Subject: Mobile cupboard for our kitchens

Hello,

We fit out canteen and hotel kitchens, and we need a stainless steel cupboard on castors, with a worktop. Staff store plates, pans and dry goods in it, and prepare food or stand an appliance on top. We expect to take 400 a year.

It stands in a row of worktables, so the top must be 1200 x 650 mm and 900 mm above the floor. When it is parked, nothing should stand out past the ends of the top. The aisle in front is narrow: nothing may reach more than 30 mm beyond the front edge, with the doors open or shut.

The top carries 100 kg, spread out, and may sag 3 mm. Inside we want two shelf levels that can be set at different heights, each with at least 0.45 m² of surface. Each takes 50 kg and may sag 5 mm. The cupboard's floor takes another 80 kg. Staff must reach either half through an opening at least 400 mm wide, and open it with one hand and no more than 20 N.

One or two people wheel it about, over ramps of 1 in 12, with the inside loaded and the top clear. It must not tip, and the doors must stay shut. On the spot it is braked by foot from the front. Empty, it should weigh no more than 100 kg.

The kitchen is warm and wet. The cupboard is wiped down daily with mild detergent, without chlorine bleach. Doors and shelves must come out without tools for washing, and so must any groove that catches crumbs.

It will be built by a sheet-metal shop in small batches. There is no money for press dies or moulds made for this product alone.

Regards,
Purchasing, kitchen projects

The designer's answer:

**What the loads and the aisle ask for**

1. Load cases. The top carries 100 kg, the shelves 2 x 50 kg and the floor 80 kg. With about 95 kg of cupboard that makes 375 kg. On an uneven floor two diagonal castors may carry nearly all the weight. On the move, with the top clear, that is 275 / 2 = 138 kg each. Standing fully loaded it is 375 / 2 = 188 kg, and with the wheels turned to one end, 42 mm off their swivels, one can take 375 x (507 + 42) / (2 x 507) = 203 kg. A rating of 150 kg is too low for that. I choose bought stainless 100 mm swivel castors with a polyurethane tread, rated at 200 kg. Their maker must allow a quarter more, 250 kg, standing still.

2. Doors that stay out of the aisle. Two hinged leaves would each swing about 550 mm forward, against 30 mm allowed. A roller shutter stays inside, but its slats are hard to wash. Two sliding doors win. The front handle stands 21.5 mm beyond the top's edge.

**A body that carries without posts**

3. Double end walls. A full tube frame with cladding would need four posts, about 3.7 kg of 30 x 30 x 1.5 tube. Each end already needs an outer panel and a smooth inner wall. Joined, they form a closed box 38 mm thick that does the posts' work. Tube remains only in the base (30 x 30 x 1.5) and under the worktop (40 x 20 x 1.2). The riveted back panel stops racking.

4. Worktop. A board under the sheet would swell once water got behind the edge. I use a 1.2 mm pan with a 50 mm skirt on two tube rails and four cross tubes. Each rail takes 500 N over 1108 mm and sags 5FL³/384EI = 1.7 mm; the sheet between the cross tubes brings it to about 2 mm. At mid-span, where a socket hole weakens the rail, stress is 69 Nm / 0.8 cm³ = 86 MPa.

5. Gauges. Hidden panels are 0.8 mm, visible ones below the worktop 1.0 mm. Hidden panels of 1.2 mm would add 4.1 m² x 0.4 mm x 7.7 = 12.6 kg and take the cupboard to 107 kg, over the limit. Sheet is 430 stainless, which stands mild detergent without chlorine bleach; its welded seams are still to be proved. The welded tubes are 304, whose seams stay tougher.

**Doors that roll, stay shut and lift out**

6. Rollers below, guide above. With top-hung doors the running track would be fixed overhead, where it cannot be taken to the sink. So each door stands on two 36 mm acetal rollers in a folded track, and a channel under the ceiling only keeps it upright. The two track lanes are tacked together and lie over two pegs, so they lift out as one.

7. Lift-out height. The track's lip stands 10 mm above the floor and the rollers run 1 mm above it. Lifting a door 10 mm brings them 1 mm clear of the lip. The guide has 14 mm of headroom, and in use it holds the door's glides by at least 8 mm.

8. Door build. Each door is a 1.0 mm pan closed by a 0.8 mm liner, 18 mm thick and about 5 kg. A hat section ties the skins together behind the handle. Acetal glides 20 mm wide run in the 21 mm lanes and keep the steel skins off the lips. The doors pass with 5 mm between them, less at the stops and screw heads.

9. Staying shut. For daily use a latch would be one more thing to clean and operate. Instead, a shut door's rollers settle 0.45 mm into slots in the track; only the move needs a catch. For that, a flat 2 mm hook on the front of each end panel is turned down by hand over the door's handle, and leaves the door about 3 mm of play. Otherwise it stands turned up beside the doorway, held by its stiff screw. Climbing out takes 49 N x 4 / 17.5 = 11 N, plus about 2 N of friction. With the track pushed 1.5 mm either way, the total lies between 9 and 16 N. A 1 in 12 ramp pulls with only 4 N.

10. End of travel. The rear door's handle stands in the front door's path. Two buffered stops on the front door meet the rear door's edge after 460 mm, leaving 25 mm between handle and door edge for fingers. One pair serves both doors. A 5 kg door at 1 m/s brings 2.5 J. If the buffers give 3.3 mm the peak is about 1500 N, an estimate to be tested.

**Shelves that pass the doorway**

11. Three sections per level. An open door leaves 460 mm, and 442 mm past the shelf supports. Two half shelves of 535 x 500 mm would not pass flat either way round. Three sections of 356 x 500 mm do.

12. Bearers. Each level rests on two 36 x 30 x 2 mm angles in notched supports, at a pitch of 60 mm. Under 250 N, spread, a bearer sags 1.9 mm over 1074 mm. If all 50 kg stands on the middle section it sags 2.8 mm. The upright leg stands 10 mm above the shelf and holds the goods.

**Making 400 a year without dies**

- Sheet pieces: laser cut and folded, with inside radii of one thickness. Lips stop short of corners where the punch must pass.
- Worktop: corners TIG welded, ground flush and polished; weld studs leave the top unmarked.
- Left and right end panels: one part, turned upside down for the other end.
- Tubes: sawn and TIG welded, the base mitred at its corners.
- Rollers and axle sleeves: turned from bar, as there is no mould. Glides: laser cut from acetal sheet.
- Handles: 304 flat bar, bent, tapped and polished.
- Bought: castors, floor locks, blind rivets, clinch nuts, studs, screws, plugs and rubber buffers.

**Order of assembly**

1. Weld the base frame and the six folded channels for castors and floor locks, with their M8 clinch nuts.
2. Add the floor with its three ribs, then the inner walls with their shelf supports.
3. Fit the ceiling with guides and fascia, then the worktop's tube chassis, then the end panels.
4. Bed the back panel in silicone and set its 28 rivets.
5. Lower the worktop. Tighten its six nuts through holes in the ceiling and plug them.
6. Screw on the castors and floor locks.
7. Hook in the bearers; lay in shelves and track.
8. Build the doors: rivet each liner into its pan, then fit glides, handle, plugs and rollers. Lift in the rear door, then the front one. Screw on the two door hooks.

**Check against the brief**

- Top 1200 x 650 mm at 900 mm: met.
- Nothing past the ends when parked: met as modelled, by only 1 mm when a castor trails outward. The swivels stand 507 mm from the middle; at 523 mm, right under the base's end tubes, a wheel would stand 15 mm out. The castors may swing no wider than 600 - 507 = 93 mm from their swivel axis, which is to be checked on the maker's drawing.
- Front reach 30 mm: met, 25 mm at the floor locks' pedals and 21.5 mm at the front handle.
- Top, 100 kg and 3 mm: met, about 2 mm.
- Shelves, 50 kg and 5 mm: met, about 3.5 mm at worst, of which 2.8 mm is in the bearers.
- Adjustable levels of 0.45 m²: met, 0.53 m² each.
- Floor, 80 kg: met; the long base tubes sag about 0.9 mm, the ribs less than 0.1 mm and the sheet between them about 1 mm.
- Opening 400 mm: met, 442 mm at the narrowest.
- Door force 20 N: met by calculation, 16 N at worst.
- Ramp: met by calculation for tipping and for the doors, when hooked shut; not met for one person pushing it up loaded. Even with the top loaded, the centre of mass is about 600 mm up and the rear wheels stand 183 mm from the middle, so it tips at 17 degrees against 4.8. With the top clear, the slope asks for 275 x 9.81 / 12 = 225 N of push, or about 112 N each for two people. The castors' drag comes on top and is to be measured. Even without it, 225 N is too much for one person, so loaded it needs two on a ramp. The track's slots alone hold the doors against the slope, but at worst 9 - 4 = 5 N is left, so 1 m/s² would open a 5 kg door. On the hook, a stop at 10 m/s² pulls with 50 N. The hook's 12 x 2 mm arm lies up to 20 mm off the line of pull and sees 50 x 20 / 48 = 21 MPa. Whether a jolt lifts a hook, or a knock at a kerb bends it, is to be tested.
- Brakes worked from the front: met for the foot's reach, by two bought floor locks. Their fixed pedals stand 25 mm past the top's edge, 30 mm at most, and lie 178 - 95 = 83 mm below the sill, which leaves room for a shoe. Brakes on the castors would turn with the wheels; under the cupboard, such a pedal has 25 mm between it and the base tube, too little for a shoe. Raised, the locks' feet stand 20 mm off the floor, of which the crest of a 1 in 12 ramp takes 179 x 835 / (1014 x 12) = 12 mm. The holding force is to be tested.
- Mass 100 kg: about 94.5 kg as modelled, but not yet certain. The bought floor locks and castors are still to be weighed. What they weigh beyond the drawing, the sheet's thickness tolerance and the undrawn silicone and weld filler may add 5.5 kg in all; beyond that, sheet has to be thinned or cut away.
- Wash-out without tools: met for doors, track, shelves and bearers.
- Warm, wet and wiped daily: not shown for the 430 sheet. Welding heat leaves its TIG seams, as at the worktop's corners, more prone to rust, and food brings salt. Either welded samples pass a corrosion test, or the welded sheet changes to a stabilised grade such as 439. The castors and floor locks are stainless like the body, as zinc-plated ones would rust first.
- 400 a year without dies or moulds: met.

Weak spots, all still open:

- About 1290 N on the very front edge can tip the empty cupboard, so the edge is no seat. The weight of 927 N acts 170 mm behind the front wheels and the edge lies 122 mm before them: 927 x 170 / 122. The front castors stand 20 mm further out than the rear ones for this; level with those, 980 N would do it. The figure is to be proved by test.
- The doors have no clip against lifting, because they must lift out. With the hooks turned up, 10 mm of lift frees a door's foot. They need a stop that is turned by hand, which the model lacks.
- The end walls' corner posts are open underneath, so dirt and insects can get in. Caps with a drain hole have to be added.

design.py (build123d, millimetres) builds the pieces and their assembly, and ends with product, the parts list, where each made piece names the folder of its shop programs. Its other words: bodies: what moves as one, the first standing still; joins: how the copies of a body hold; joints: a tree, each at 0 in the pose drawn; lifts_off: kept on by its weight, or free to be pulled out; stops: copies that meet at the end of a range; couples: gears, screws, belts and cables; rolls: how it runs on the floor; order: each copy with the way it comes from, and how far; show: about six seconds of the product at work; along: threaded on before the wire is fixed; carries: the load of its use; yearly: how many are made in a year; spec: the ratings, loads, sizes and flows of such a product. Part 1 of 2:

FILE: design.py
"""Mobile stainless steel kitchen cupboard with two sliding doors."""
from math import acos, degrees

from build123d import *

WIDTH, DEPTH, HEIGHT = 1200, 650, 900
THIN, T, TOP_T, HEAVY = 0.8, 1, 1.2, 2  # gauges; every inside bend radius is one thickness
FLANGE = 20  # joining flanges
TUBE, TUBE_WALL, TUBE_R = 30, 1.5, 3
CHASSIS_W, CHASSIS_H, CHASSIS_WALL = 20, 40, 1.2  # box section under the worktop

# Castors: 100 mm wheel, standard plate 100 x 80 with 9 mm holes at 80 x 60 for M8
WHEEL_D, TREAD, RIM_D, GUARD_D, TRAIL = 100, 28, 70, 52, 42
KEY_D, KEY_W = 78, 10  # the rib that the tyre is moulded over
CASTOR_H, CASTOR_X, CASTORS_Y = 128, 507, (-245, 225)  # the front pair stands further out, against tipping
PLATE_X, PLATE_Y, PLATE_T, BOLTS_X, BOLTS_Y, BOLT_D, BOLT_HOLE = 80, 100, 3, 60, 80, 8, 9
CROWN_D, CROWN_Z, FORK_W, FORK_T, SWAGE_R, BOSS_R, WHEEL_PIN_D = 64, 116, 38, 3, 25, 12, 8
HEEL_Z = 108  # underside of the fork's crown
LOCK_X, LOCK_W, LOCK_D, LOCK_Z, LOCK_FOOT_D, LOCK_LIFT = 370, 36, 50, 60, 30, 20  # floor locks, on the same plate
LOCK_PEDAL_L, LOCK_PEDAL_T, LOCK_PEDAL_Z = 105, 5, 90
MOUNT_W, MOUNT_H, MOUNT_L, MOUNT_T, CLINCH_HOLE, CLINCH_H, WASHER_T = 100, 20, 112, 2.5, 10.5, 5.5, 1.6

# Carcass; X and Y sizes are from the middle
OVERHANG, SKIRT = 8, 50
SKIRT_RETURN, CORNER_GAP, SLIT, PUNCH_ROOM = 6, 0.2, 0.5, 12
UPRIGHT, REVEAL, BASE_INSET = 38, 25, 12
BODY_X, BODY_Y = WIDTH / 2 - OVERHANG, DEPTH / 2 - OVERHANG
WALL_X, WALL_Y = BODY_X - UPRIGHT, BODY_Y - REVEAL
WALL_LAP, WALL_PLAY = 20, 2  # the inner wall laps on the end panel's lips
BASE_X, BASE_Y = BODY_X - BASE_INSET, BODY_Y - BASE_INSET
BASE_Z = CASTOR_H + MOUNT_H
BODY_Z, DECK_Z = BASE_Z + TUBE, HEIGHT - TOP_T
BODY_H, MID_Z, CHASSIS_Z = DECK_Z - BODY_Z, (DECK_Z + BODY_Z) / 2, DECK_Z - CHASSIS_H
WALL_Z = (BODY_Z + CHASSIS_Z) / 2
SILL, RAIL, RAIL_TOP_Z, FASCIA_SET = 57, 26, 756, 2
FLOOR_Z = BODY_Z + SILL
HEM, CEILING_FLANGE_L, FLOOR_FLANGE_L, FLOOR_FLANGE_Y, RELIEF = 10, 510, 560, 25, 1.5
RIB_L, RIB_PITCH = 580, 277
CHASSIS_Y, CHASSIS_PITCH = 250, 236
STUDS_X, STUD_D, STUD_L, STUD_NUT_H = (-525, 0, 525), 5, 10, 5  # M5 under the worktop
STUD_HOLE, SOCKET_HOLE, PLUG_HOLE = 7.5, 13.5, 20
STUDS = [(x, y) for y in (-CHASSIS_Y, CHASSIS_Y) for x in STUDS_X]
BADGE_W, BADGE_H, BADGE_T, BADGE_GAP = 58, 30, 0.5, 2
BADGE_X, BADGE_Z = BADGE_GAP + BADGE_W / 2 - WALL_X, HEIGHT - SKIRT - BADGE_GAP - BADGE_H / 2

# Blind rivets and back panel
RIVET_D, RIVET_HOLE, RIVET_CLEAR, RIVET_GRIP = 3.2, 3.3, 4, THIN + T  # the wider hole lies under the head
RIVET_TAIL, GLIDE_RIVET_TAIL = 5, 3  # behind the sheets, as set
BACK_X, BACK_RIVET_X = BODY_X - 6 * T, (BODY_X + WALL_X) / 2
UPRIGHT_RIVETS = [-290, -230, 0, 230, 290]
CROSS_RIVETS = range(-520, 521, 130)
FLOOR_RIVET_Z, CEILING_RIVET_Z = FLOOR_Z + FLANGE / 2, RAIL_TOP_Z + FLANGE / 2
BACK_RIVETS = ([(x, MID_Z + z) for x in (-BACK_RIVET_X, BACK_RIVET_X) for z in UPRIGHT_RIVETS]
               + [(x, z) for x in CROSS_RIVETS for z in (FLOOR_RIVET_Z, CEILING_RIVET_Z)])

# Track and doors
LANE, TRACK_H, TRACK_X = 23, 10, WALL_X - 1.5
LANES_Y = [-BODY_Y + 4 * T + LANE / 2 + i * LANE for i in (0, 1)]
PEG_X, PEG_D, PEG_H, PEG_SLOT_L, PEG_SLOT_W = 535, 6, 5, 11, 7  # each track drops over one peg
DOOR_W, DOOR_H, DOOR_T, BUFFER_H, TRAVEL = 562, 494, 18, 3, 460
LINER_FLANGE, LINER_PLAY, BUFFER_Z, EDGE_RIVET_PITCH = 15, 0.3, 160, 210
ROLLER_D, ROLLER_W, ROLLER_BORE, ROLLER_CHAMFER, ROLLER_PROUD, ROLLER_X = 36, 10, 8, 2.5, 6, TRAVEL / 2
ROLLER_NOTCH = ROLLER_D + 2  # a roller drops out through it once its screw is drawn
AXLE_D, AXLE_BORE, AXLE_SCREW_HOLE, AXLE_NUT_HOLE, CHAMFER = 7.8, 4.3, 4.5, 5.4, 0.3  # a sleeve on an M4 screw
STRAP_W, STRAP_SPAN, STRAP_H, STRAP_FOOT = 16, 42, 11, 15
GLIDE_D, GLIDE_T, GLIDE_X = 20, 3, 175  # they keep the door's skin off its lanes
DETENT_L, DETENT_W, DETENT_SET = 10, 15, 1  # slots in the track that hold a shut door's rollers
DOOR_X = WALL_X - BUFFER_H - DOOR_W / 2
DOOR_Z = FLOOR_Z + T + ROLLER_PROUD + DOOR_H / 2
AXLE_Z = ROLLER_D / 2 - ROLLER_PROUD - DOOR_H / 2
GUIDE_H, DOOR_LIFT = RAIL - T, 10  # lifted so far into its guide, a door clears the track
STOP_L, STOP_H, STOP_FOOT, STOP_BUFFER_H = 80, 23, 60, 8
STOP_X = 2 * DOOR_X - DOOR_W / 2 - TRAVEL - STOP_BUFFER_H
HANDLE_X, HANDLE_CENTRES, HANDLE_OUT, HANDLE_BEND = 504, 96, 36, 16
BAR_W, BAR_T, BAR_R = 15, 10, 3
HOOK_W, HOOK_EYE, HOOK_RISE, HOOK_REACH, HOOK_TINE = 12, 9, 4.5, 79, 14  # holds a handle shut for the move
HAT_W, HAT_FOOT, HAT_L = 36, 15, 400  # the stiffener inside each door
SCREW_D, SCREW_HOLE, TAP_DRILL, TAP_DEPTH, DRILL_DEPTH = 5, 5.5, 4.2, 11, 14  # M5

# Shelves: two levels of three sections
SHELF_W, SHELF_D, SHELF_H, SHELF_RETURN, SHELF_GAP, SHELF_Y = 356, 500, 24, 8, 1, 25
STIFFENER_W, STIFFENER_FOOT = 40, 12
BEARER_H, BEARER_LEDGE, BEARER_L, SEAT, SEAT_PLAY = 36, 30, 2 * WALL_X - 4, 4, 0.5
KEY_Y, TOOTH, KEYWAY_L = 4, 4, 19  # a tooth in each seat lets a bearer down with its lip outward only
STRIP_H, STRIP_Z, STRIP_OUT, STRIP_LEG = 376, 480, 18, 49
NOTCHES, NOTCH_PITCH, NOTCH_SET = 6, 60, 27.5
NOTCH_W, NOTCH_H = BEARER_LEDGE + 2 * SEAT_PLAY, BEARER_H + 2 * (SEAT + SEAT_PLAY)
BEARER_Y = SHELF_D / 2 + 2 * HEAVY + SEAT_PLAY - BEARER_LEDGE / 2
LEVELS_Z = [STRIP_Z + n * NOTCH_PITCH - NOTCH_H / 2 for n in (-1.5, 1.5)]

ON_BASE, UNDER_BASE = (Align.CENTER, Align.CENTER, Align.MIN), (Align.CENTER, Align.CENTER, Align.MAX)


def folded(plane, points, length, t=T):
    """Sheet folded at right angles: the points trace one face, and the metal lies to their left."""
    p = [Vector(point) for point in points]
    with BuildPart() as sheet:
        with BuildSketch(plane) as section:
            with BuildLine():
                Polyline(points)
                offset(amount=t, side=Side.LEFT, kind=Kind.INTERSECTION)
            make_face()
            for before, corner, after in zip(p, p[1:], p[2:]):
                pair = section.vertices().sort_by_distance(corner)[:2]
                outside, inside = pair if (corner - before).cross(after - corner).Z > 0 else pair[::-1]
                fillet(outside, 2 * t)
                fillet(section.vertices().sort_by_distance(inside)[0], t)
        extrude(amount=length / 2, both=True)
    return sheet.part


def channel(width, legs, lips=0):
    """Outside of a channel with its web on the origin; negative legs hang down."""
    half = [(width / 2, 0), (width / 2, legs)] + [(width / 2 - lips, legs)] * (lips > 0)
    points = [(-u, v) for u, v in reversed(half)] + half
    return points if legs > 0 else points[::-1]


def hat(width, height, foot):
    """Inside of a hat section whose feet stand on the origin."""
    x = width / 2
    return [(-x - foot, 0), (-x, 0), (-x, height), (x, height), (x, 0), (x + foot, 0)]


def pan(length, width, legs, t):
    """A pan with four flanges, the outside of its web on z = 0."""
    with BuildPart() as tray:
        add(folded(Plane.XZ, channel(length, legs), width - 4 * t, t))
        add(folded(Plane.YZ, channel(width, legs), length - 4 * t, t))
    return tray.part


def tube(length, w=TUBE, h=TUBE, wall=TUBE_WALL, mitred=False):
    """Box section along x; the mitres shorten its +y side."""
    with BuildPart() as bar:
        with BuildSketch(Plane.YZ):
            RectangleRounded(w, h, TUBE_R)
            RectangleRounded(w - 2 * wall, h - 2 * wall, TUBE_R - wall, mode=Mode.SUBTRACT)
        extrude(amount=length / 2, both=True)
        if mitred:
            with BuildSketch():
                Trapezoid(length, w, 45)
            extrude(amount=h, both=True, mode=Mode.INTERSECT)
    return bar.part


def make_base_rail():
    return tube(2 * BASE_X, mitred=True)


def make_base_end():
    return tube(2 * BASE_Y, mitred=True)


def make_base_cross():  # the outer pair carries the castor channels' inner legs, the inner pair the rear ends of the floor locks' channels
    return tube(2 * (BASE_Y - TUBE))


def make_chassis_rail():
    """The worktop's nuts clamp its top wall; their socket enters through the bottom one."""
    with BuildPart() as rail:
        add(tube(2 * (BODY_X - 4 * T), CHASSIS_W, CHASSIS_H, CHASSIS_WALL))
        with Locations(*[(x, 0) for x in STUDS_X]):
            Hole(STUD_HOLE / 2)
            Cylinder(SOCKET_HOLE / 2, CHASSIS_H, align=UNDER_BASE, mode=Mode.SUBTRACT)
    return rail.part


def make_chassis_cross():
    return tube(2 * CHASSIS_Y - CHASSIS_W, CHASSIS_W, CHASSIS_H, CHASSIS_WALL)


def make_castor_channel():  # its ends are folded up to take a knock at a kerb
    with BuildPart() as mount:
        add(pan(MOUNT_W, MOUNT_L, MOUNT_H, MOUNT_T))
        with GridLocations(BOLTS_X, BOLTS_Y, 2, 2):
            Hole(CLINCH_HOLE / 2)
    return mount.part


def make_worktop():
    """The end skirts are folded first and cover the corners; their lips stop short, to pass the punch."""
    t = TOP_T
    with BuildPart() as top:
        add(folded(Plane.XZ, channel(WIDTH, -SKIRT, SKIRT_RETURN), DEPTH, t))
        with Locations((0, 0, -SKIRT)), GridLocations(0, DEPTH, 1, 2):
            Box(WIDTH, 2 * (SKIRT + PUNCH_ROOM), 4 * t, mode=Mode.SUBTRACT)
        with GridLocations(0, DEPTH, 1, 2):
            Box(WIDTH - 5 * t, 4 * t, 4 * t, mode=Mode.SUBTRACT)
        add(folded(Plane.YZ, channel(DEPTH, -SKIRT, SKIRT_RETURN), WIDTH - 5 * t - 2 * SLIT, t))
        # The corner seams are TIG welded and polished flush; their filler is not drawn
        with Locations((0, 0, -SKIRT / 2 - t / 4)), GridLocations(0, DEPTH - t, 1, 2):
            Box(WIDTH - 2 * (t + CORNER_GAP), t, SKIRT - 4.5 * t)
    return top.part


def make_end_panel():
    """One panel serves both ends: the left one stands upside down."""
    with BuildPart() as panel:
        add(folded(Plane.XY.rotated((0, 0, 90)), channel(2 * BODY_Y, UPRIGHT - THIN, REVEAL), BODY_H))
        with Locations(Plane.XZ.offset(-BODY_Y)), Locations(*[(BACK_RIVET_X - BODY_X, z) for z in UPRIGHT_RIVETS]):
            Cylinder(RIVET_HOLE / 2, 4 * T, mode=Mode.SUBTRACT)
        with Locations(Plane.XZ.offset(BODY_Y)), Locations((BACK_RIVET_X - BODY_X, 0)):  # the door hook's nut, at mid-height for both ends
            Cylinder(AXLE_NUT_HOLE / 2, 4 * T, mode=Mode.SUBTRACT)
    return panel.part


def make_inner_wall():
    """Its flanges pass between the end panel's lips, and its edges lie on them."""
    height = CHASSIS_Z - BODY_Z
    with BuildPart() as wall:
        add(folded(Plane.XZ, channel(height, UPRIGHT - T - SLIT), 2 * (WALL_Y - WALL_PLAY), THIN))
        Box(height - 4 * THIN, 2 * (WALL_Y + WALL_LAP), THIN, align=ON_BASE)
    return wall.part


def make_floor():
    """The front flange is the sill, whose return lies on the base. The rear one stands up and keeps spills in."""
    section = [(BODY_Y - T, FLANGE), (BODY_Y - T, 0), (-BODY_Y, 0), (-BODY_Y, -SILL), (REVEAL - BODY_Y, -SILL)]
    with BuildPart() as floor:
        add(folded(Plane.YZ, section, 2 * WALL_X))
        with Locations((0, FLOOR_FLANGE_Y)), GridLocations(2 * WALL_X, 0, 2, 1):
            Box(6 * T, FLOOR_FLANGE_L + 2 * RELIEF, 4 * T, mode=Mode.SUBTRACT)
        add(Pos(Y=FLOOR_FLANGE_Y) * folded(Plane.XZ, channel(2 * WALL_X, -FLANGE), FLOOR_FLANGE_L))
        with Locations(Plane.XZ.offset(-BODY_Y)), Locations(*[(x, FLOOR_RIVET_Z - FLOOR_Z) for x in CROSS_RIVETS]):
            Cylinder(RIVET_HOLE / 2, 4 * T, mode=Mode.SUBTRACT)
        with Locations(*zip((-PEG_X, PEG_X), LANES_Y)):
            Hole(PEG_D / 2, T)
    return floor.part


def make_floor_rib():
    return folded(Plane.XZ, [(-FLANGE, 0), (T, 0), (T, SILL - 2 * T), (FLANGE + T, SILL - 2 * T)], RIB_L)


def make_ceiling():
    """The hemmed front flange is the rail over the doors."""
    hem_y, hem_z = -BODY_Y + 2 * T, -RAIL + 2 * T
    with BuildPart() as ceiling:
        add(folded(Plane.YZ, [(BODY_Y - T, FLANGE), (BODY_Y - T, 0), (-BODY_Y, 0), (-BODY_Y, hem_z)], 2 * WALL_X))
        with BuildSketch(Plane.YZ), Locations((hem_y, hem_z)):
            Circle(2 * T)
            Circle(T, mode=Mode.SUBTRACT)
            Rectangle(4 * T, 2 * T, align=(Align.CENTER, Align.MIN), mode=Mode.SUBTRACT)
            with Locations((T, 0)):
                Rectangle(T, HEM - 2 * T, align=Align.MIN)
        extrude(amount=WALL_X, both=True)
        with GridLocations(2 * WALL_X, 0, 2, 1):
            Box(6 * T, CEILING_FLANGE_L + 2 * RELIEF, 4 * T, mode=Mode.SUBTRACT)
        add(Pos(Z=-T) * folded(Plane.XZ, channel(2 * WALL_X, FLANGE), CEILING_FLANGE_L))
        with Locations(Plane.XZ.offset(-BODY_Y)), Locations(*[(x, CEILING_RIVET_Z - RAIL_TOP_Z) for x in CROSS_RIVETS]):
            Cylinder(RIVET_HOLE / 2, 4 * T, mode=Mode.SUBTRACT)
        with Locations(*STUDS):  # for the socket that reaches the worktop's nuts
            Hole(PLUG_HOLE / 2)
    return ceiling.part


def make_fascia():
    return pan(2 * WALL_X, DECK_Z - RAIL_TOP_Z, -FLANGE, T)


def make_back_panel():
    """Its top and bottom edges are turned in between the walls. The carcass is drilled through its holes."""
    height = CHASSIS_Z - BODY_Z
    with BuildPart() as back:
        add(folded(Plane.YZ, channel(height, REVEAL), 2 * (WALL_X - WALL_PLAY), THIN))
        Box(2 * BACK_X, height - 4 * THIN, THIN, align=ON_BASE)
        with Locations(*[(x, z - WALL_Z) for x, z in BACK_RIVETS]):
            Hole(RIVET_HOLE / 2)
    return back.part


def make_badge():  # self-adhesive, left blank
    with BuildPart() as badge:
        with BuildSketch():
            RectangleRounded(BADGE_W, BADGE_H, 1)
        extrude(amount=BADGE_T)
    return badge.part


def make_track():
    """One lane. Its door shuts toward -x, where the rollers settle into two slots and draw it against its buffers."""
    with BuildPart() as track:
        add(folded(Plane.YZ, channel(LANE, TRACK_H), 2 * TRACK_X))
        with BuildSketch():
            with Locations((-PEG_X, 0)):
                SlotOverall(PEG_SLOT_L, PEG_SLOT_W)
            with Locations((-DOOR_X - DETENT_SET, 0)), GridLocations(2 * ROLLER_X, 0, 2, 1):
                Rectangle(DETENT_L, DETENT_W)
        extrude(amount=T, mode=Mode.SUBTRACT)
    return track.part


def make_guide():
    return folded(Plane.YZ, channel(LANE, -GUIDE_H), 2 * TRACK_X)


def make_door_stop():
    """On the back of the front door, over its stiffener. It meets the rear door's edge while there is still finger room at its handle."""
    return folded(Plane.XZ, [(0, -STOP_H), (0, 0), (-STOP_FOOT, 0)], STOP_L, HEAVY)


def rim_holes(z, d):
    """Cutters for the rivets in a door's four edges."""
    with BuildPart() as cutters:
        with Locations(Plane.YZ), Locations((0, z)), GridLocations(EDGE_RIVET_PITCH, 0, 3, 1):
            Cylinder(d / 2, DOOR_W)
        with Locations(Plane.XZ), Locations((0, z)), GridLocations(2 * GLIDE_X, 0, 2, 1):
            Cylinder(d / 2, DOOR_H)
    return cutters.part


def door_pan(side):
    """Face on z = 0, the handle toward that side."""
    with BuildPart() as door:
        add(pan(DOOR_W, DOOR_H, -DOOR_T, T))
        with Locations((0, -DOOR_H / 2, -DOOR_T)), GridLocations(2 * ROLLER_X, 0, 2, 1):
            Box(ROLLER_NOTCH, 4 * T, 2 * (STRAP_H + 2 * T), mode=Mode.SUBTRACT)
        add(rim_holes(-DOOR_T / 2, RIVET_CLEAR), mode=Mode.SUBTRACT)
        with Locations((side * (HANDLE_X - DOOR_X), 0)), GridLocations(0, HANDLE_CENTRES, 1, 2):
            Hole(SCREW_HOLE / 2)
    return door.part


def door_liner(side):
    """Nests in the pan and closes it. The bottom flange ends at the rollers, where the door drains."""
    w, h = DOOR_W - 2 * (T + LINER_PLAY), DOOR_H - 2 * (T + LINER_PLAY)
    with BuildPart() as liner:
        add(pan(w, h, LINER_FLANGE, THIN))
        with Locations((0, -h / 2)), GridLocations(w, 0, 2, 1):
            Box(w - 2 * ROLLER_X + ROLLER_NOTCH, 4 * THIN, 2 * DOOR_T, mode=Mode.SUBTRACT)
        add(rim_holes(DOOR_T / 2, RIVET_HOLE), mode=Mode.SUBTRACT)
        with Locations((side * (HANDLE_X - DOOR_X), 0)), GridLocations(0, HANDLE_CENTRES, 1, 2):
            Hole(PLUG_HOLE / 2)
        with Locations((-ROLLER_X, AXLE_Z), (ROLLER_X, AXLE_Z)):
            Hole(AXLE_SCREW_HOLE / 2)
    return liner.part


def make_left_door_pan():
    return door_pan(-1)


def make_right_door_pan():
    return door_pan(1)


def make_left_door_liner():
    return door_liner(-1)


def make_right_door_liner():
    return door_liner(1)


def make_door_stiffener():
    """Ties the liner to the face, behind the handle and under the stops."""
    with BuildPart() as stiffener:
        add(folded(Plane.XZ, hat(HAT_W, DOOR_T - T - THIN - TOP_T, HAT_FOOT), HAT_L, TOP_T))
        with GridLocations(0, HANDLE_CENTRES, 1, 2):
            Hole(SCREW_HOLE / 2)
    return stiffener.part


def make_glide():
    with BuildPart() as glide:
        Cylinder(GLIDE_D / 2, GLIDE_T, align=ON_BASE)
        Hole(RIVET_HOLE / 2)
    return glide.part


def make_roller_strap():
    with BuildPart() as strap:
        add(folded(Plane.XZ, hat(STRAP_SPAN, STRAP_H, STRAP_FOOT), STRAP_W))
        Hole(AXLE_NUT_HOLE / 2)
    return strap.part


def make_roller():
    """It runs behind the middle of its lane; the chamfers leave a tread that sinks into the track's slots."""
    with BuildPart() as roller:
        Cylinder(ROLLER_D / 2, ROLLER_W)
        chamfer(roller.edges().filter_by(GeomType.CIRCLE), ROLLER_CHAMFER)
        Hole(ROLLER_BORE / 2)
    return roller.part


def make_roller_axle():  # clamped between liner and strap
    with BuildPart() as axle:
        Cylinder(AXLE_D / 2, STRAP_H)
        chamfer(axle.edges().filter_by(GeomType.CIRCLE), CHAMFER)
        Hole(AXLE_BORE / 2)
    return axle.part


def make_handle():
    y, z = HANDLE_CENTRES / 2, HANDLE_OUT - BAR_T / 2
    with BuildPart() as handle:
        with BuildLine(Plane.YZ):
            FilletPolyline((-y, 0), (-y, z), (y, z), (y, 0), radius=HANDLE_BEND)
        with BuildSketch(), Locations((0, -y)):
            RectangleRounded(BAR_W, BAR_T, BAR_R)
        sweep()
        with GridLocations(0, HANDLE_CENTRES, 1, 2):
            Cylinder(SCREW_D / 2, TAP_DEPTH, align=ON_BASE, mode=Mode.SUBTRACT)
            Cylinder(TAP_DRILL / 2, DRILL_DEPTH, align=ON_BASE, mode=Mode.SUBTRACT)
    return handle.part

def make_door_hook():
    """Drawn turned up, clear of the door. Turned down, it passes over the handle and holds its far side."""
    out, top = HOOK_RISE + HOOK_W, HOOK_REACH + HOOK_W
    with BuildPart() as hook:
        with BuildSketch() as outline:
            Polygon((-HOOK_EYE, -HOOK_EYE), (out, -HOOK_EYE), (out, top), (-HOOK_TINE, top), (-HOOK_TINE, HOOK_REACH),
                    (HOOK_RISE, HOOK_REACH), (HOOK_RISE, HOOK_EYE), (-HOOK_EYE, HOOK_EYE), align=None)
            fillet(outline.vertices(), BAR_R)
            Circle(AXLE_SCREW_HOLE / 2, mode=Mode.SUBTRACT)
        extrude(amount=HEAVY / 2, both=True)
    return hook.part


def make_shelf_strip():
    """Z section on the wall at x = 0. Its T notches hold a bearer whichever way up the strip is welded."""
    points = [(-STRIP_OUT + HEAVY, -STRIP_LEG), (-STRIP_OUT + HEAVY, -HEAVY), (0, -HEAVY), (0, FLANGE)]
    with BuildPart() as strip:
        add(folded(Plane.XY, points, STRIP_H, HEAVY))
        with BuildSketch(Plane.YZ), GridLocations(0, NOTCH_PITCH, 1, NOTCHES):
            with Locations((-NOTCH_SET, 0)):
                Rectangle(NOTCH_W, NOTCH_H)
                with Locations((-KEY_Y, 0)):
                    Rectangle(TOOTH, NOTCH_H, mode=Mode.SUBTRACT)
                Rectangle(NOTCH_W, NOTCH_H - 2 * SEAT)
                Rectangle(STRIP_LEG, NOTCH_H - 2 * SEAT, align=(Align.MAX, Align.CENTER))
        extrude(amount=-STRIP_OUT, mode=Mode.SUBTRACT)
    return strip.part


def make_shelf_bearer():
    """Its upright stands above the shelves as a lip."""
    y = BEARER_LEDGE / 2
    with BuildPart() as bearer:
        add(folded(Plane.YZ, [(-y, BEARER_H), (-y, 0), (y, 0)], BEARER_L, HEAVY))
        with Locations((0, KEY_Y)), GridLocations(BEARER_L, 0, 2, 1):
            Box(2 * KEYWAY_L, TOOTH + 2 * SEAT_PLAY, 2 * HEAVY, mode=Mode.SUBTRACT)
    return bearer.part


def make_shelf():
    """All four edges are turned in; the short lips stop before the corners, to pass the punch."""
    with BuildPart() as shelf:
        add(folded(Plane.YZ, channel(SHELF_D, -SHELF_H, SHELF_RETURN), SHELF_W - 4 * THIN, THIN))
        with Locations((0, 0, -SHELF_H)), GridLocations(SHELF_W, 0, 2, 1):
            Box(2 * (SHELF_H + PUNCH_ROOM), SHELF_D, 4 * THIN, mode=Mode.SUBTRACT)
        add(folded(Plane.XZ, channel(SHELF_W, -SHELF_H, SHELF_RETURN), SHELF_D - 4 * THIN, THIN))
    return shelf.part

def make_shelf_stiffener():
    return folded(Plane.XZ, hat(STIFFENER_W, SHELF_H - 2 * THIN, STIFFENER_FOOT), SHELF_D - 2 * (SHELF_RETURN + SEAT_PLAY), THIN)


def make_castor_plate():  # the castor's pressings and ball race are drawn solid
    with BuildPart() as plate:
        with BuildSketch(Plane.XY.offset(CASTOR_H)):
            RectangleRounded(PLATE_X, PLATE_Y, 8)
            with GridLocations(BOLTS_X, BOLTS_Y, 2, 2):
                Circle(BOLT_HOLE / 2, mode=Mode.SUBTRACT)
        extrude(amount=-PLATE_T)
        with Locations((0, 0, CROWN_Z)):
            Cylinder(CROWN_D / 2 - 2, CASTOR_H - CROWN_Z, align=ON_BASE)
    return plate.part


def make_castor_fork():
    """Crown, legs with a round swage under it, thread guards and axle bolt."""
    axle, nose, heel, outside = Vector(-TRAIL, WHEEL_D / 2), CROWN_D / 2 - 4, -TRAIL - 10, FORK_W / 2 + FORK_T
    with BuildPart() as fork:
        with BuildSketch(Plane.XZ):
            with BuildLine():
                CenterArc(axle, BOSS_R, 0, 360)
                Polyline((heel, HEEL_Z), (heel, CROWN_Z), (nose, CROWN_Z), (nose, WHEEL_D))
            make_hull()
        extrude(amount=SWAGE_R + FORK_T, both=True)
        with BuildSketch():
            Rectangle(2 * WHEEL_D, 2 * outside)
            Circle(SWAGE_R)
        extrude(amount=CROWN_Z, mode=Mode.INTERSECT)
        Box(2 * WHEEL_D, FORK_W, CROWN_Z - FORK_T, align=ON_BASE, mode=Mode.SUBTRACT)
        with Locations((0, 0, HEEL_Z)):
            Cylinder(CROWN_D / 2, CROWN_Z - HEEL_Z, align=ON_BASE)
        with Locations(Plane.XZ), Locations(axle):
            Cylinder(GUARD_D / 2, FORK_W)
            Cylinder(GUARD_D / 2, TREAD + 1, mode=Mode.SUBTRACT)
            Cylinder(WHEEL_PIN_D / 2, 2 * (outside + 6))
        with BuildSketch(Plane.XZ.offset(outside), Plane.XZ.offset(-outside - 4)), Locations(axle):
            RegularPolygon(13 / 2, 6, major_radius=False)
        extrude(amount=4)
    return fork.part


def make_floor_lock():  # plate, housing, foot and pedal are drawn as one solid, with the foot raised
    with BuildPart() as lock:
        with BuildSketch(Plane.XY.offset(CASTOR_H)):
            RectangleRounded(PLATE_X, PLATE_Y, 8)
            with GridLocations(BOLTS_X, BOLTS_Y, 2, 2):
                Circle(BOLT_HOLE / 2, mode=Mode.SUBTRACT)
        extrude(amount=-PLATE_T)
        with Locations((0, 0, LOCK_Z)):
            Box(LOCK_W, LOCK_D, CASTOR_H - LOCK_Z, align=ON_BASE)
            Cylinder(LOCK_FOOT_D / 2, LOCK_Z - LOCK_LIFT, align=UNDER_BASE)
        with Locations((0, 0, LOCK_PEDAL_Z)):
            Box(LOCK_W, LOCK_PEDAL_L, LOCK_PEDAL_T, align=(Align.CENTER, Align.MAX, Align.MIN))
    return lock.part


def make_wheel_centre():
    with BuildPart() as centre:
        Cylinder(RIM_D / 2, TREAD)
        Cylinder(KEY_D / 2, KEY_W)
        Hole(WHEEL_PIN_D / 2 + 0.1)
    return centre.part


def make_tyre():
    with BuildPart() as tyre:
        Cylinder(WHEEL_D / 2, TREAD)
        fillet(tyre.edges().filter_by(GeomType.CIRCLE), 7)
        Hole(RIM_D / 2)
        Cylinder(KEY_D / 2, KEY_W, mode=Mode.SUBTRACT)
    return tyre.part


def make_rivet(grip=RIVET_GRIP, tail=RIVET_TAIL):  # blind rivet as set
    with BuildPart() as rivet:
        Cone(RIVET_D, RIVET_D / 2, 0.9, align=ON_BASE)
        with Locations((0, 0, -grip)):
            Cylinder(RIVET_D / 2, grip, align=ON_BASE)
            Cone(RIVET_D / 2, 0.7 * RIVET_D, tail, align=UNDER_BASE)
    return rivet.part


def make_edge_rivet():  # the same rivet; it pulls the liner's play shut, which is drawn open
    return make_rivet(RIVET_GRIP + LINER_PLAY)


def make_glide_rivet():
    return make_rivet(RIVET_GRIP + LINER_PLAY + GLIDE_T, GLIDE_RIVET_TAIL)


def make_castor_screw():  # ISO 4017 M8 x 16
    with BuildPart() as screw:
        with BuildSketch():
            RegularPolygon(13 / 2, 6, major_radius=False)
        extrude(amount=5.3)
        Cylinder(BOLT_D / 2, 16, align=UNDER_BASE)
    return screw.part


def make_axle_screw():  # ISO 7380 M4 x 16
    with BuildPart() as screw:
        Cylinder(7.6 / 2, 2.2, align=ON_BASE)
        fillet(screw.edges().sort_by(Axis.Z)[-1], 1.9)
        Cylinder(4 / 2, 16, align=UNDER_BASE)
    return screw.part


def make_handle_screw():  # ISO 7045 M5 x 10
    with BuildPart() as screw:
        Cylinder(9.5 / 2, 3.7, align=ON_BASE)
        fillet(screw.edges().sort_by(Axis.Z)[-1], 2)
        Cylinder(SCREW_D / 2, 10, align=UNDER_BASE)
    return screw.part


def make_washer():  # ISO 7089 M8
    with BuildPart() as washer:
        Cylinder(16 / 2, WASHER_T, align=ON_BASE)
        Hole(8.4 / 2)
    return washer.part


def clinch_nut(thread, hole, outside, height):
    with BuildPart() as nut:
        Cylinder(outside / 2, height, align=ON_BASE)
        Cylinder(hole / 2, 0.9, align=UNDER_BASE)
        Hole(thread / 2)
    return nut.part


def make_clinch_nut():  # M8
    return clinch_nut(BOLT_D, CLINCH_HOLE, 12.7, CLINCH_H)


def make_axle_nut():  # M4
    return clinch_nut(4, AXLE_NUT_HOLE, 7.9, 2)


def make_stud():  # ISO 13918 PT M5 x 10
    with BuildPart() as stud:
        Cylinder(6.5 / 2, 1, align=UNDER_BASE)
        Cylinder(STUD_D / 2, STUD_L, align=UNDER_BASE)
    return stud.part


def make_stud_nut():  # DIN 6923 M5
    with BuildPart() as nut:
        with BuildSketch():
            RegularPolygon(8 / 2, 6, major_radius=False)
        extrude(amount=STUD_NUT_H)
        Cylinder(11.8 / 2, 1, align=ON_BASE)
        Hole(STUD_D / 2)
    return nut.part


def make_peg():  # a self-clinching stud, its head flush in the sheet
    with BuildPart() as peg:
        Cylinder(PEG_D / 2, T + PEG_H, align=ON_BASE)
        chamfer(peg.edges().sort_by(Axis.Z)[-1], 0.6)
    return peg.part


def make_plug():  # snaps into sheet to 1 mm
    r = PLUG_HOLE / 2
    with BuildPart() as plug:
        with BuildSketch(Plane.XZ):
            Polygon((0, 0), (r - 1, 0), (r - 1, -5), (r - 0.4, -5), (r + 0.4, -T), (r, -T), (r, 0), (r + 2, 0), (r + 2, 1), (0, 1), align=None)
        revolve(axis=Axis.Z)
    return plug.part


def buffer(d, tip, height):  # self-adhesive rubber
    with BuildPart() as foot:
        Cone(tip / 2, d / 2, height, align=UNDER_BASE)
    return foot.part


def make_buffer():
    return buffer(10, 8.4, BUFFER_H)


def make_stop_buffer():
    return buffer(16, 13.4, STOP_BUFFER_H)


# Places. A door's frame lies in the middle of its face, with y up and z toward the user.
FRONT, REAR, FLIP, HALF_TURN = Rot(X=90), Rot(X=-90), Rot(Y=180), Rot(Z=180)
CASTORS = [Pos(x, y) for y in CASTORS_Y for x in (-CASTOR_X, CASTOR_X)]
LOCKS = [Pos(x, CASTORS_Y[0]) for x in (-LOCK_X, LOCK_X)]
MOUNTS = CASTORS + LOCKS
HOOKS = [Pos(x, -BODY_Y, MID_Z) * FRONT for x in (-BACK_RIVET_X, BACK_RIVET_X)]
WHEELS = [castor * Pos(-TRAIL, 0, WHEEL_D / 2) * FRONT for castor in CASTORS]
BOLTS = [place * Pos(x * BOLTS_X / 2, y * BOLTS_Y / 2, CASTOR_H) for place in MOUNTS for x in (-1, 1) for y in (-1, 1)]
DOORS = [Pos(x, y - DOOR_T / 2, DOOR_Z) * FRONT for x, y in zip((-DOOR_X, DOOR_X), LANES_Y)]
JAMB_SIDES = [DOORS[0], DOORS[1] * HALF_TURN]  # -x points to the door's jamb
HANDLES = [door * Pos(DOOR_X - HANDLE_X, 0) for door in JAMB_SIDES]
HANDLE_FEET = [handle * Pos(0, s * HANDLE_CENTRES / 2) for handle in HANDLES for s in (-1, 1)]
STRAPS = [door * Pos(x, AXLE_Z, THIN - DOOR_T) for door in DOORS for x in (-ROLLER_X, ROLLER_X)]
STOPS = [DOORS[0] * Pos(STOP_X, s * BUFFER_Z, -DOOR_T) for s in (-1, 1)]
EDGE_RIVETS = [Pos(s * DOOR_W / 2, i * EDGE_RIVET_PITCH, -DOOR_T / 2) * Rot(Y=s * 90) for s in (-1, 1) for i in (-1, 0, 1)]
GLIDES = [door * Pos(x, s * DOOR_H / 2, -DOOR_T / 2) * Rot(X=-s * 90) for door in DOORS for s in (-1, 1) for x in (-GLIDE_X, GLIDE_X)]
ROLLERS = [strap * Pos(Z=STRAP_H / 2) for strap in STRAPS]
TRACKS = [Pos(0, y, FLOOR_Z) * side for y, side in zip(LANES_Y, (Location(), HALF_TURN))]
SHELVES = [Pos(i * (SHELF_W + SHELF_GAP), SHELF_Y, z + HEAVY + SHELF_H) for z in LEVELS_Z for i in (-1, 0, 1)]
# The notches of all four strips open toward the middle of the cupboard
STRIPS = [Pos(x * WALL_X, SHELF_Y + y * (BEARER_Y + NOTCH_SET), STRIP_Z) * Rot(X=90 * (1 - y), Y=90 * (1 - x)) for x in (-1, 1) for y in (-1, 1)]

if __name__ == "__main__":
    base_rail, base_end, base_cross, mount = make_base_rail(), make_base_end(), make_base_cross(), make_castor_channel()
    chassis_rail, chassis_cross, rib = make_chassis_rail(), make_chassis_cross(), make_floor_rib()
    end_panel, inner_wall, strip, bearer = make_end_panel(), make_inner_wall(), make_shelf_strip(), make_shelf_bearer()
    shelf, stiffener, track, guide = make_shelf(), make_shelf_stiffener(), make_track(), make_guide()
    door_stiffener, handle, stop, glide = make_door_stiffener(), make_handle(), make_door_stop(), make_glide()
    strap, roller, axle, rivet = make_roller_strap(), make_roller(), make_roller_axle(), make_rivet()
    plate, fork, lock, hook = make_castor_plate(), make_castor_fork(), make_floor_lock(), make_door_hook()
    centre, tyre, nut, washer = make_wheel_centre(), make_tyre(), make_clinch_nut(), make_washer()
    castor_screw, handle_screw, axle_screw, axle_nut = make_castor_screw(), make_handle_screw(), make_axle_screw(), make_axle_nut()
    edge_rivet, glide_rivet, jamb_buffer, stop_buffer = make_edge_rivet(), make_glide_rivet(), make_buffer(), make_stop_buffer()
    stud, stud_nut, peg, plug = make_stud(), make_stud_nut(), make_peg(), make_plug()
    sides = [Location(), HALF_TURN]
    assembly = Compound(children=[
        *[side * Pos(0, TUBE / 2 - BASE_Y, BASE_Z + TUBE / 2) * base_rail for side in sides],  # Base rail
        *[side * Pos(TUBE / 2 - BASE_X, 0, BASE_Z + TUBE / 2) * Rot(Z=-90) * base_end for side in sides],  # Base end
        *[side * Pos(x, 0, BASE_Z + TUBE / 2) * Rot(Z=90) * base_cross for x in (MOUNT_W / 2 - CASTOR_X, -LOCK_X) for side in sides],  # Base cross
        *[place * Pos(Z=CASTOR_H) * mount for place in MOUNTS],  # Castor channel
        Pos(Z=FLOOR_Z) * make_floor(),  # Floor-1
        *[Pos(i * RIB_PITCH, 0, BODY_Z) * rib for i in (-1, 0, 1)],  # Floor rib
        *[side * Pos(-WALL_X, 0, WALL_Z) * Rot(Y=-90) * inner_wall for side in sides],  # Inner wall
        Pos(-BODY_X, 0, MID_Z) * FLIP * end_panel,  # End panel-1
        Pos(BODY_X, 0, MID_Z) * end_panel,  # End panel-2
        Pos(Z=RAIL_TOP_Z) * make_ceiling(),  # Ceiling-1
        *[Pos(0, y, RAIL_TOP_Z - T) * guide for y in LANES_Y],  # Guide
        Pos(0, FASCIA_SET - BODY_Y, (RAIL_TOP_Z + DECK_Z) / 2) * FRONT * make_fascia(),  # Fascia-1
        *[Pos(0, y, CHASSIS_Z + CHASSIS_H / 2) * chassis_rail for y in (-CHASSIS_Y, CHASSIS_Y)],  # Chassis rail
        *[Pos(i * CHASSIS_PITCH, 0, CHASSIS_Z + CHASSIS_H / 2) * Rot(Z=90) * chassis_cross for i in (-1.5, -0.5, 0.5, 1.5)],  # Chassis cross
        Pos(0, BODY_Y + THIN, WALL_Z) * FRONT * make_back_panel(),  # Back panel-1
        *[Pos(x, BODY_Y + THIN, z) * REAR * rivet for x, z in BACK_RIVETS],  # Rivet
        Pos(Z=HEIGHT) * make_worktop(),  # Worktop-1
        *[Pos(x, y, DECK_Z) * stud for x, y in STUDS],  # Stud
        *[Pos(x, y, DECK_Z - CHASSIS_WALL) * FLIP * stud_nut for x, y in STUDS],  # Stud nut
        *[place * Pos(Z=-DOOR_T) * FLIP * plug for place in HANDLE_FEET],  # Plug
        *[Pos(x, y, RAIL_TOP_Z - T) * FLIP * plug for x, y in STUDS],  # Plug
        Pos(BADGE_X, FASCIA_SET - BODY_Y, BADGE_Z) * FRONT * make_badge(),  # Badge-1
        *[place * strip for place in STRIPS],  # Shelf strip
        *[Pos(0, SHELF_Y, z) * side * Pos(0, -BEARER_Y) * bearer for z in LEVELS_Z for side in sides],  # Shelf bearer
        *[place * shelf for place in SHELVES],  # Shelf
        *[place * Pos(Z=-THIN) * FLIP * stiffener for place in SHELVES],  # Shelf stiffener
        *[place * track for place in TRACKS],  # Track
        *[place * Pos(-PEG_X, 0, -T) * peg for place in TRACKS],  # Peg
        DOORS[0] * make_left_door_pan(),  # Left door pan-1
        DOORS[1] * make_right_door_pan(),  # Right door pan-1
        DOORS[0] * Pos(Z=-DOOR_T) * make_left_door_liner(),  # Left door liner-1
        DOORS[1] * Pos(Z=-DOOR_T) * make_right_door_liner(),  # Right door liner-1
        *[place * Pos(Z=THIN - DOOR_T) * door_stiffener for place in HANDLES],  # Door stiffener
        *[place * stop for place in STOPS],  # Door stop
        *[door * place * edge_rivet for door in DOORS for place in EDGE_RIVETS],  # Edge rivet
        *[place * glide for place in GLIDES],  # Glide
        *[place * Pos(Z=GLIDE_T) * glide_rivet for place in GLIDES],  # Glide rivet
        *[place * strap for place in STRAPS],  # Roller strap
        *[place * roller for place in ROLLERS],  # Roller
        *[place * axle for place in ROLLERS],  # Roller axle
        *[place * Pos(Z=STRAP_H + T) * axle_nut for place in STRAPS],  # Axle nut
        *[place * Pos(Z=-T) * FLIP * axle_nut for place in HOOKS],  # Axle nut
        *[place * Pos(Z=-THIN) * FLIP * axle_screw for place in STRAPS],  # Axle screw
        *[place * Pos(Z=HEAVY) * axle_screw for place in HOOKS],  # Axle screw
        *[place * Pos(Z=HEAVY / 2) * side * hook for place, side in zip(HOOKS, (FLIP, Location()))],  # Door hook
        *[place * handle for place in HANDLES],  # Handle
        *[place * Pos(Z=-T - TOP_T) * FLIP * handle_screw for place in HANDLE_FEET],  # Handle screw
        *[door * Pos(-DOOR_W / 2, s * BUFFER_Z, -DOOR_T / 2) * Rot(Y=90) * jamb_buffer for door in JAMB_SIDES for s in (-1, 1)],  # Buffer
        *[place * Pos(Z=DOOR_T / 2 - LANE) * Rot(Y=-90) * stop_buffer for place in STOPS],  # Stop buffer
        *[place * plate for place in CASTORS],  # Castor plate
        *[place * fork for place in CASTORS],  # Castor fork
        *[place * lock for place in LOCKS],  # Floor lock
        *[place * centre for place in WHEELS],  # Wheel centre
        *[place * tyre for place in WHEELS],  # Tyre
        *[place * Pos(Z=MOUNT_T) * nut for place in BOLTS],  # Clinch nut
        *[place * Pos(Z=-PLATE_T) * FLIP * washer for place in BOLTS],  # Washer
        *[place * Pos(Z=-PLATE_T - WASHER_T) * FLIP * castor_screw for place in BOLTS],  # Castor screw
    ])


def copies(name, *numbers):
    return [f"{name}-{n}" for n in numbers]


def made(name, material="stainless steel 430", finish="brushed stainless steel"):
    return {name: {"folder": name.lower().replace(" ", "_"), "material": material, "finish": finish}}


def castor_part(name, material="stainless steel 304", finish="stainless steel"):
    return {name: {"bought": CASTOR, "material": material, "finish": finish}}


def stainless(name, bought, **more):
    return {name: {"bought": bought, "material": "stainless steel 304", "finish": "stainless steel", **more}}


def thread(male, d, pitch, start, end):
    return [{"male": male, "d": d, "pitch": pitch, "from": [0, 0, start], "to": [0, 0, end]}]


def welds(first, others):
    return [[first, other, "weld"] for other in others]


def put(names, way, travel):
    return {"put": names, "from": way, "travel": travel}


UP, DOWN, LEFT, RIGHT, FORE, AFT = [0, 0, 1], [0, 0, -1], [-1, 0, 0], [1, 0, 0], [0, -1, 0], [0, 1, 0]
CASTOR = "stainless steel swivel plate castor 100 mm, 200 kg, 250 kg standing still"

SHEET_PIECES = ["Castor channel", "Floor", "Floor rib", "Inner wall", "End panel", "Ceiling", "Guide", "Door stop", "Fascia",
                "Back panel", "Worktop", "Shelf strip", "Shelf bearer", "Shelf", "Shelf stiffener", "Track", "Left door pan",
                "Right door pan", "Left door liner", "Right door liner", "Door stiffener", "Roller strap", "Door hook"]
FORKS = copies("Castor fork", 1, 2, 3, 4)
CHASSIS_CROSSES = copies("Chassis cross", 1, 2, 3, 4)
DOOR_NAMES = ["left door", "right door"]
PANS, LINERS = ["Left door pan-1", "Right door pan-1"], ["Left door liner-1", "Right door liner-1"]
DOOR_PARTS = {"Door stiffener": 1, "Handle": 1, "Handle screw": 2, "Plug": 2, "Buffer": 2, "Roller strap": 2, "Roller axle": 2,
              "Axle nut": 2, "Axle screw": 2, "Glide": 4, "Glide rivet": 4, "Edge rivet": 6}
STUD_NUMBERS = range(1, len(STUDS) + 1)
CEILING_PLUGS = copies("Plug", *[len(HANDLE_FEET) + n for n in STUD_NUMBERS])


def on_door(n, piece):
    count = DOOR_PARTS[piece]
    return copies(piece, *range(count * (n - 1) + 1, count * n + 1))


def door_copies(n):
    stops = copies("Door stop", 1, 2) + copies("Stop buffer", 1, 2) if n == 1 else []
    return [PANS[n - 1], LINERS[n - 1], *[copy for piece in DOOR_PARTS for copy in on_door(n, piece)], *stops]


def door_steps(n):
    pair, rivets, glides, glide_rivets = (2 * n - 1, 2 * n), on_door(n, "Edge rivet"), on_door(n, "Glide"), on_door(n, "Glide rivet")
    swing = LANES_Y[n - 1] + DOOR_T + BODY_Y
    return [
        *[{"group": f"strap {k}", "steps": [{"put": [f"Roller strap-{k}"]}, put([f"Axle nut-{k}"], FORE, 20)]} for k in pair],
        *[{"group": f"roller {k}", "steps": [{"put": [f"Roller-{k}"]}, put([f"Roller axle-{k}"], AFT, 20)]} for k in pair],
        {"group": f"liner {n}", "steps": [
            {"put": [LINERS[n - 1]]}, *[put(copies("Door stop", 1, 2), AFT, 30)] * (n == 1),
            put(on_door(n, "Door stiffener"), FORE, 30), *[put([f"@strap {k}"], FORE, 30) for k in pair]]},
        {"group": f"door {n}", "steps": [
            {"put": [PANS[n - 1]]}, put([f"@liner {n}"], AFT, 40), put(rivets[:3], LEFT, 20), put(rivets[3:], RIGHT, 20),
            put(glides[:2], DOWN, 20), put(glide_rivets[:2], DOWN, 20), put(glides[2:], UP, 20), put(glide_rivets[2:], UP, 20),
            put(on_door(n, "Handle"), FORE, 30), put(on_door(n, "Handle screw"), AFT, 40), put(on_door(n, "Plug"), AFT, 20),
            *[put([f"@roller {k}"], DOWN, 50) for k in pair], put(on_door(n, "Axle screw"), AFT, 30),
            put(on_door(n, "Buffer"), LEFT if n == 1 else RIGHT, 20), *[put(copies("Stop buffer", 1, 2), RIGHT, 20)] * (n == 1)]},
        # To come out, a door is lifted, its foot swings forward over track and sill, and it is lowered out of its guide.
        {"put": [f"@door {n}"], "path": [[0, 0, DOOR_LIFT], [0, -swing, 0], [0, 0, -GUIDE_H], [0, -150, 0]]}]


product = {
    "name": "Mobile stainless steel kitchen cupboard with sliding doors",
    "yearly": 400,

    "pieces": {
        **{k: v for name in SHEET_PIECES for k, v in made(name).items()},
        **made("Base rail", "stainless steel 304"), **made("Base end", "stainless steel 304"),
        **made("Base cross", "stainless steel 304"),
        **made("Chassis rail", "stainless steel 304"), **made("Chassis cross", "stainless steel 304"),
        **made("Handle", "stainless steel 304", "polished stainless steel"),
        **made("Roller axle", "stainless steel 303", "stainless steel"),
        **made("Roller", "acetal (POM)", "white plastic"), **made("Badge", "PET", "#c9ccd2 plastic"),
        **castor_part("Castor plate"), **castor_part("Castor fork"),
        **castor_part("Wheel centre", "PA6", "#7d7c78 plastic"), **castor_part("Tyre", "polyurethane rubber", "#3c464d rubber"),
        **stainless("Floor lock", "stainless steel floor lock for castors 128 mm high, rubber foot, pedal to the front"),
        **made("Glide", "acetal (POM)", "white plastic"),
        **stainless("Rivet", "closed-end blind rivet ISO 16585 3.2 x 8 A2", set=True),
        **stainless("Edge rivet", "closed-end blind rivet ISO 16585 3.2 x 8 A2", set=True),
        **stainless("Glide rivet", "closed-end blind rivet ISO 16585 3.2 x 10 A2", set=True),
        **stainless("Stud", "weld stud ISO 13918 PT M5 x 10 A2", threads=thread(True, STUD_D, 0.8, -1, -STUD_L)),
        **stainless("Stud nut", "serrated flange nut DIN 6923 M5 A2", threads=thread(False, STUD_D, 0.8, 0, STUD_NUT_H)),
        **stainless("Clinch nut", "self-clinching nut M8, hardened for stainless sheet", threads=thread(False, BOLT_D, 1.25, CLINCH_H, -0.9)),
        "Peg": {"bought": "STUD M6x6", "finish": "stainless steel"},  # the hardened grade for stainless sheet
        "Castor screw": {"bought": "ISO4017 M8x16", "finish": "stainless steel"},  # A2, set with thread lock
        "Washer": {"bought": "ISO7089 M8", "finish": "stainless steel"},
        "Axle nut": {"bought": "CLINCH M4", "finish": "stainless steel"},  # the hardened grade for stainless sheet
        "Axle screw": {"bought": "ISO7380 M4x16", "finish": "stainless steel"},  # A2, set with thread lock
        "Handle screw": {"bought": "ISO7045 M5x10", "finish": "stainless steel"},  # A2, set with thread lock
        "Buffer": {"bought": "FOOT 10x3"}, "Stop buffer": {"bought": "FOOT 16x8"},
        "Plug": {"bought": "snap-in blanking plug for a 20 mm hole", "material": "PA6", "finish": "grey plastic"},
    },
    "bodies": {
        "carcass": ["Floor-1"],
        **{name: door_copies(n) for n, name in enumerate(DOOR_NAMES, 1)},
        **{f"roller {n}": [f"Roller-{n}"] for n in (1, 2, 3, 4)},
        **{f"fork {n}": [fork] for n, fork in enumerate(FORKS, 1)},
        **{f"wheel {n}": [f"Wheel centre-{n}", f"Tyre-{n}"] for n in (1, 2, 3, 4)},
    },
    "joins": [
        # TIG welds, stitched where they are long
        *[join for rail in copies("Base rail", 1, 2)
          for join in welds(rail, copies("Base end", 1, 2) + copies("Base cross", 1, 2, 3, 4) + copies("Floor rib", 1, 2, 3))],
        ["Base rail-1", "Floor-1", "weld"],
        *[[f"{bar}-{n % 2 + 1}", f"Castor channel-{n + 1}", "weld"] for n in range(4) for bar in ("Base end", "Base cross")],
        *[[f"Base rail-{n // 2 + 1}", f"Castor channel-{n + 1}", "weld"] for n in range(4)],
        *[[bar, f"Castor channel-{n}", "weld"] for n in (5, 6) for bar in ("Base rail-1", f"Base cross-{n - 2}")],  # for the floor locks
        *[[f"Base end-{n}", f"Inner wall-{n}", "weld"] for n in (1, 2)],
        *[[f"Inner wall-{n}", f"End panel-{n}", "weld"] for n in (1, 2)],
        *[join for rail in copies("Chassis rail", 1, 2)
          for join in welds(rail, CHASSIS_CROSSES + copies("Inner wall", 1, 2))],
        *welds("Fascia-1", copies("Inner wall", 1, 2)),
        # Spot welds
        *welds("Floor-1", copies("Floor rib", 1, 2, 3) + copies("Inner wall", 1, 2)),
        *welds("Ceiling-1", copies("Guide", 1, 2) + copies("Inner wall", 1, 2) + ["Fascia-1"]),
        *welds("Inner wall-1", copies("Shelf strip", 1, 2)), *welds("Inner wall-2", copies("Shelf strip", 3, 4)),
        *[[f"Shelf-{n}", f"Shelf stiffener-{n}", "weld"] for n in range(1, 7)],
        *[join for n in (1, 2) for join in welds(LINERS[n - 1], on_door(n, "Door stiffener") + on_door(n, "Roller strap"))],
        *welds(LINERS[0], copies("Door stop", 1, 2)),
        ["Track-1", "Track-2", "weld"],  # TIG tacks every 200 and no continuous seam
        # Stud welds, which leave the other face unmarked
        *welds("Worktop-1", copies("Stud", *STUD_NUMBERS)),
        # Food-grade silicone, good to 200 C: it beds the back, and keeps the worktop and the door faces from drumming.
        # A bead of it also closes the inside seams and bend reliefs; it is not drawn
        *[["Back panel-1", other, "glue"] for other in ["Floor-1", "Ceiling-1"] + copies("End panel", 1, 2)],
        *[["Worktop-1", bar, "glue"] for bar in CHASSIS_CROSSES + ["Fascia-1"]],
        *[[f"Door stiffener-{n}", PANS[n - 1], "glue"] for n in (1, 2)],
        # Self-adhesive, clinched and loose pieces
        ["Badge-1", "Fascia-1", "glue"],
        *[[copy, PANS[n - 1], "glue"] for n in (1, 2) for copy in on_door(n, "Buffer")],
        *[[f"Stop buffer-{n}", f"Door stop-{n}", "glue"] for n in (1, 2)],
        *[[f"Clinch nut-{n + 1}", f"Castor channel-{n // 4 + 1}", "press"] for n in range(24)],  # clinched
        *[[f"Peg-{n}", "Floor-1", "press"] for n in (1, 2)],
        *[[f"Axle nut-{n}", f"Roller strap-{n}", "press"] for n in (1, 2, 3, 4)],
        *[[f"Axle nut-{n + 4}", f"End panel-{n}", "press"] for n in (1, 2)],
        *[[copy, LINERS[n - 1], "snap"] for n in (1, 2) for copy in on_door(n, "Plug")],
        *[[copy, "Ceiling-1", "snap"] for copy in CEILING_PLUGS],
        *[[f"Track-{n}", "Floor-1", "rests"] for n in (1, 2)],
        *[[f"Shelf bearer-{n + 1}", f"Shelf strip-{n % 2 + k}", "rests"] for n in range(4) for k in (1, 3)],
        *[[f"Shelf-{n + 1}", f"Shelf bearer-{n // 3 * 2 + k}", "rests"] for n in range(6) for k in (1, 2)],
    ],
    "joints": [
        # No latch: a shut door's rollers settle 0.5 into the track's slots. It is drawn at its running height
        # A door lifts only as far as its headroom, and then swings out at the foot
        *[{"name": name, "type": "slide", "on": "carcass", "moves": name, "at": list(door.position), "axis": way,
           "range": [0, TRAVEL], "lifts_off": True}
          for name, door, way in zip(DOOR_NAMES, DOORS, (RIGHT, LEFT))],
        *[{"name": f"roller {n + 1}", "type": "hinge", "on": DOOR_NAMES[n // 2], "moves": f"roller {n + 1}",
           "at": list(place.position), "axis": AFT} for n, place in enumerate(ROLLERS)],
        *[{"name": f"swivel {n}", "type": "hinge", "on": "carcass", "moves": f"fork {n}",
           "at": list(place.position + (0, 0, CROWN_Z)), "axis": UP} for n, place in enumerate(CASTORS, 1)],
        *[{"name": f"wheel {n}", "type": "hinge", "on": f"fork {n}", "moves": f"wheel {n}",
           "at": list(place.position), "axis": AFT} for n, place in enumerate(WHEELS, 1)],
    ],
    "stops": [
        # One stop serves both doors, so their two travels add up to one range
        *[{"joint": name, "at": TRAVEL, "between": ["Stop buffer-1", PANS[1]]} for name in DOOR_NAMES],
        {"joint": "left door", "at": 0, "between": ["Buffer-1", "Inner wall-1"]},
        {"joint": "right door", "at": 0, "between": ["Buffer-3", "Inner wall-2"]},
    ],
    "couples": [{"follows": f"roller {n + 1}", "drive": DOOR_NAMES[n // 2], "between": [f"Roller-{n + 1}", f"Track-{n // 2 + 1}"],
                 "friction": True, "ratio": (RIGHT, LEFT)[n // 2][0] * degrees(2 / ROLLER_D)} for n in range(4)],
    "rolls": {"along": RIGHT, "wheels": [[f"wheel {n}", f"Tyre-{n}"] for n in (1, 2, 3, 4)]},
    "order": [
        *[{"group": f"channel {n}", "steps": [
            {"put": [f"Castor channel-{n}"]},
            put(copies("Clinch nut", *range(4 * n - 3, 4 * n + 1)), UP, 30)]} for n in range(1, 7)],
        {"put": ["Base rail-1"]}, put(copies("Base end", 1, 2) + copies("Base cross", 1, 2, 3, 4), AFT, 50), put(["Base rail-2"], AFT, 50),
        *[put([f"@channel {n}"], DOWN, 50) for n in range(1, 7)],
        {"group": "floor", "steps": [{"put": ["Floor-1"]}, put(copies("Floor rib", 1, 2, 3), DOWN, 80), put(copies("Peg", 1, 2), DOWN, 20)]},
        put(["@floor"], UP, 80),
        {"group": "left wall", "steps": [{"put": ["Inner wall-1"]}, put(copies("Shelf strip", 1, 2), RIGHT, 30)]},
        {"group": "right wall", "steps": [{"put": ["Inner wall-2"]}, put(copies("Shelf strip", 3, 4), LEFT, 30)]},
        put(["@left wall"], LEFT, 80), put(["@right wall"], RIGHT, 80),
        {"group": "ceiling", "steps": [
            {"put": ["Ceiling-1"]}, put(["Guide-1"], DOWN, 40), put(["Guide-2"], DOWN, 40), put(["Fascia-1"], UP, 40)]},
        put(["@ceiling"], UP, 200),
        {"group": "chassis", "steps": [
            {"put": ["Chassis rail-1"]}, put(CHASSIS_CROSSES, UP, 50), put(["Chassis rail-2"], AFT, 50)]},
        put(["@chassis"], UP, 80),
        *[{"group": f"end {n}", "steps": [{"put": [f"End panel-{n}"]}, put([f"Axle nut-{n + 4}"], AFT, 20)]} for n in (1, 2)],
        put(["@end 1"], LEFT, 80), put(["@end 2"], RIGHT, 80),
        put(["Back panel-1"], AFT, 50), put(copies("Rivet", *range(1, len(BACK_RIVETS) + 1)), AFT, 20),
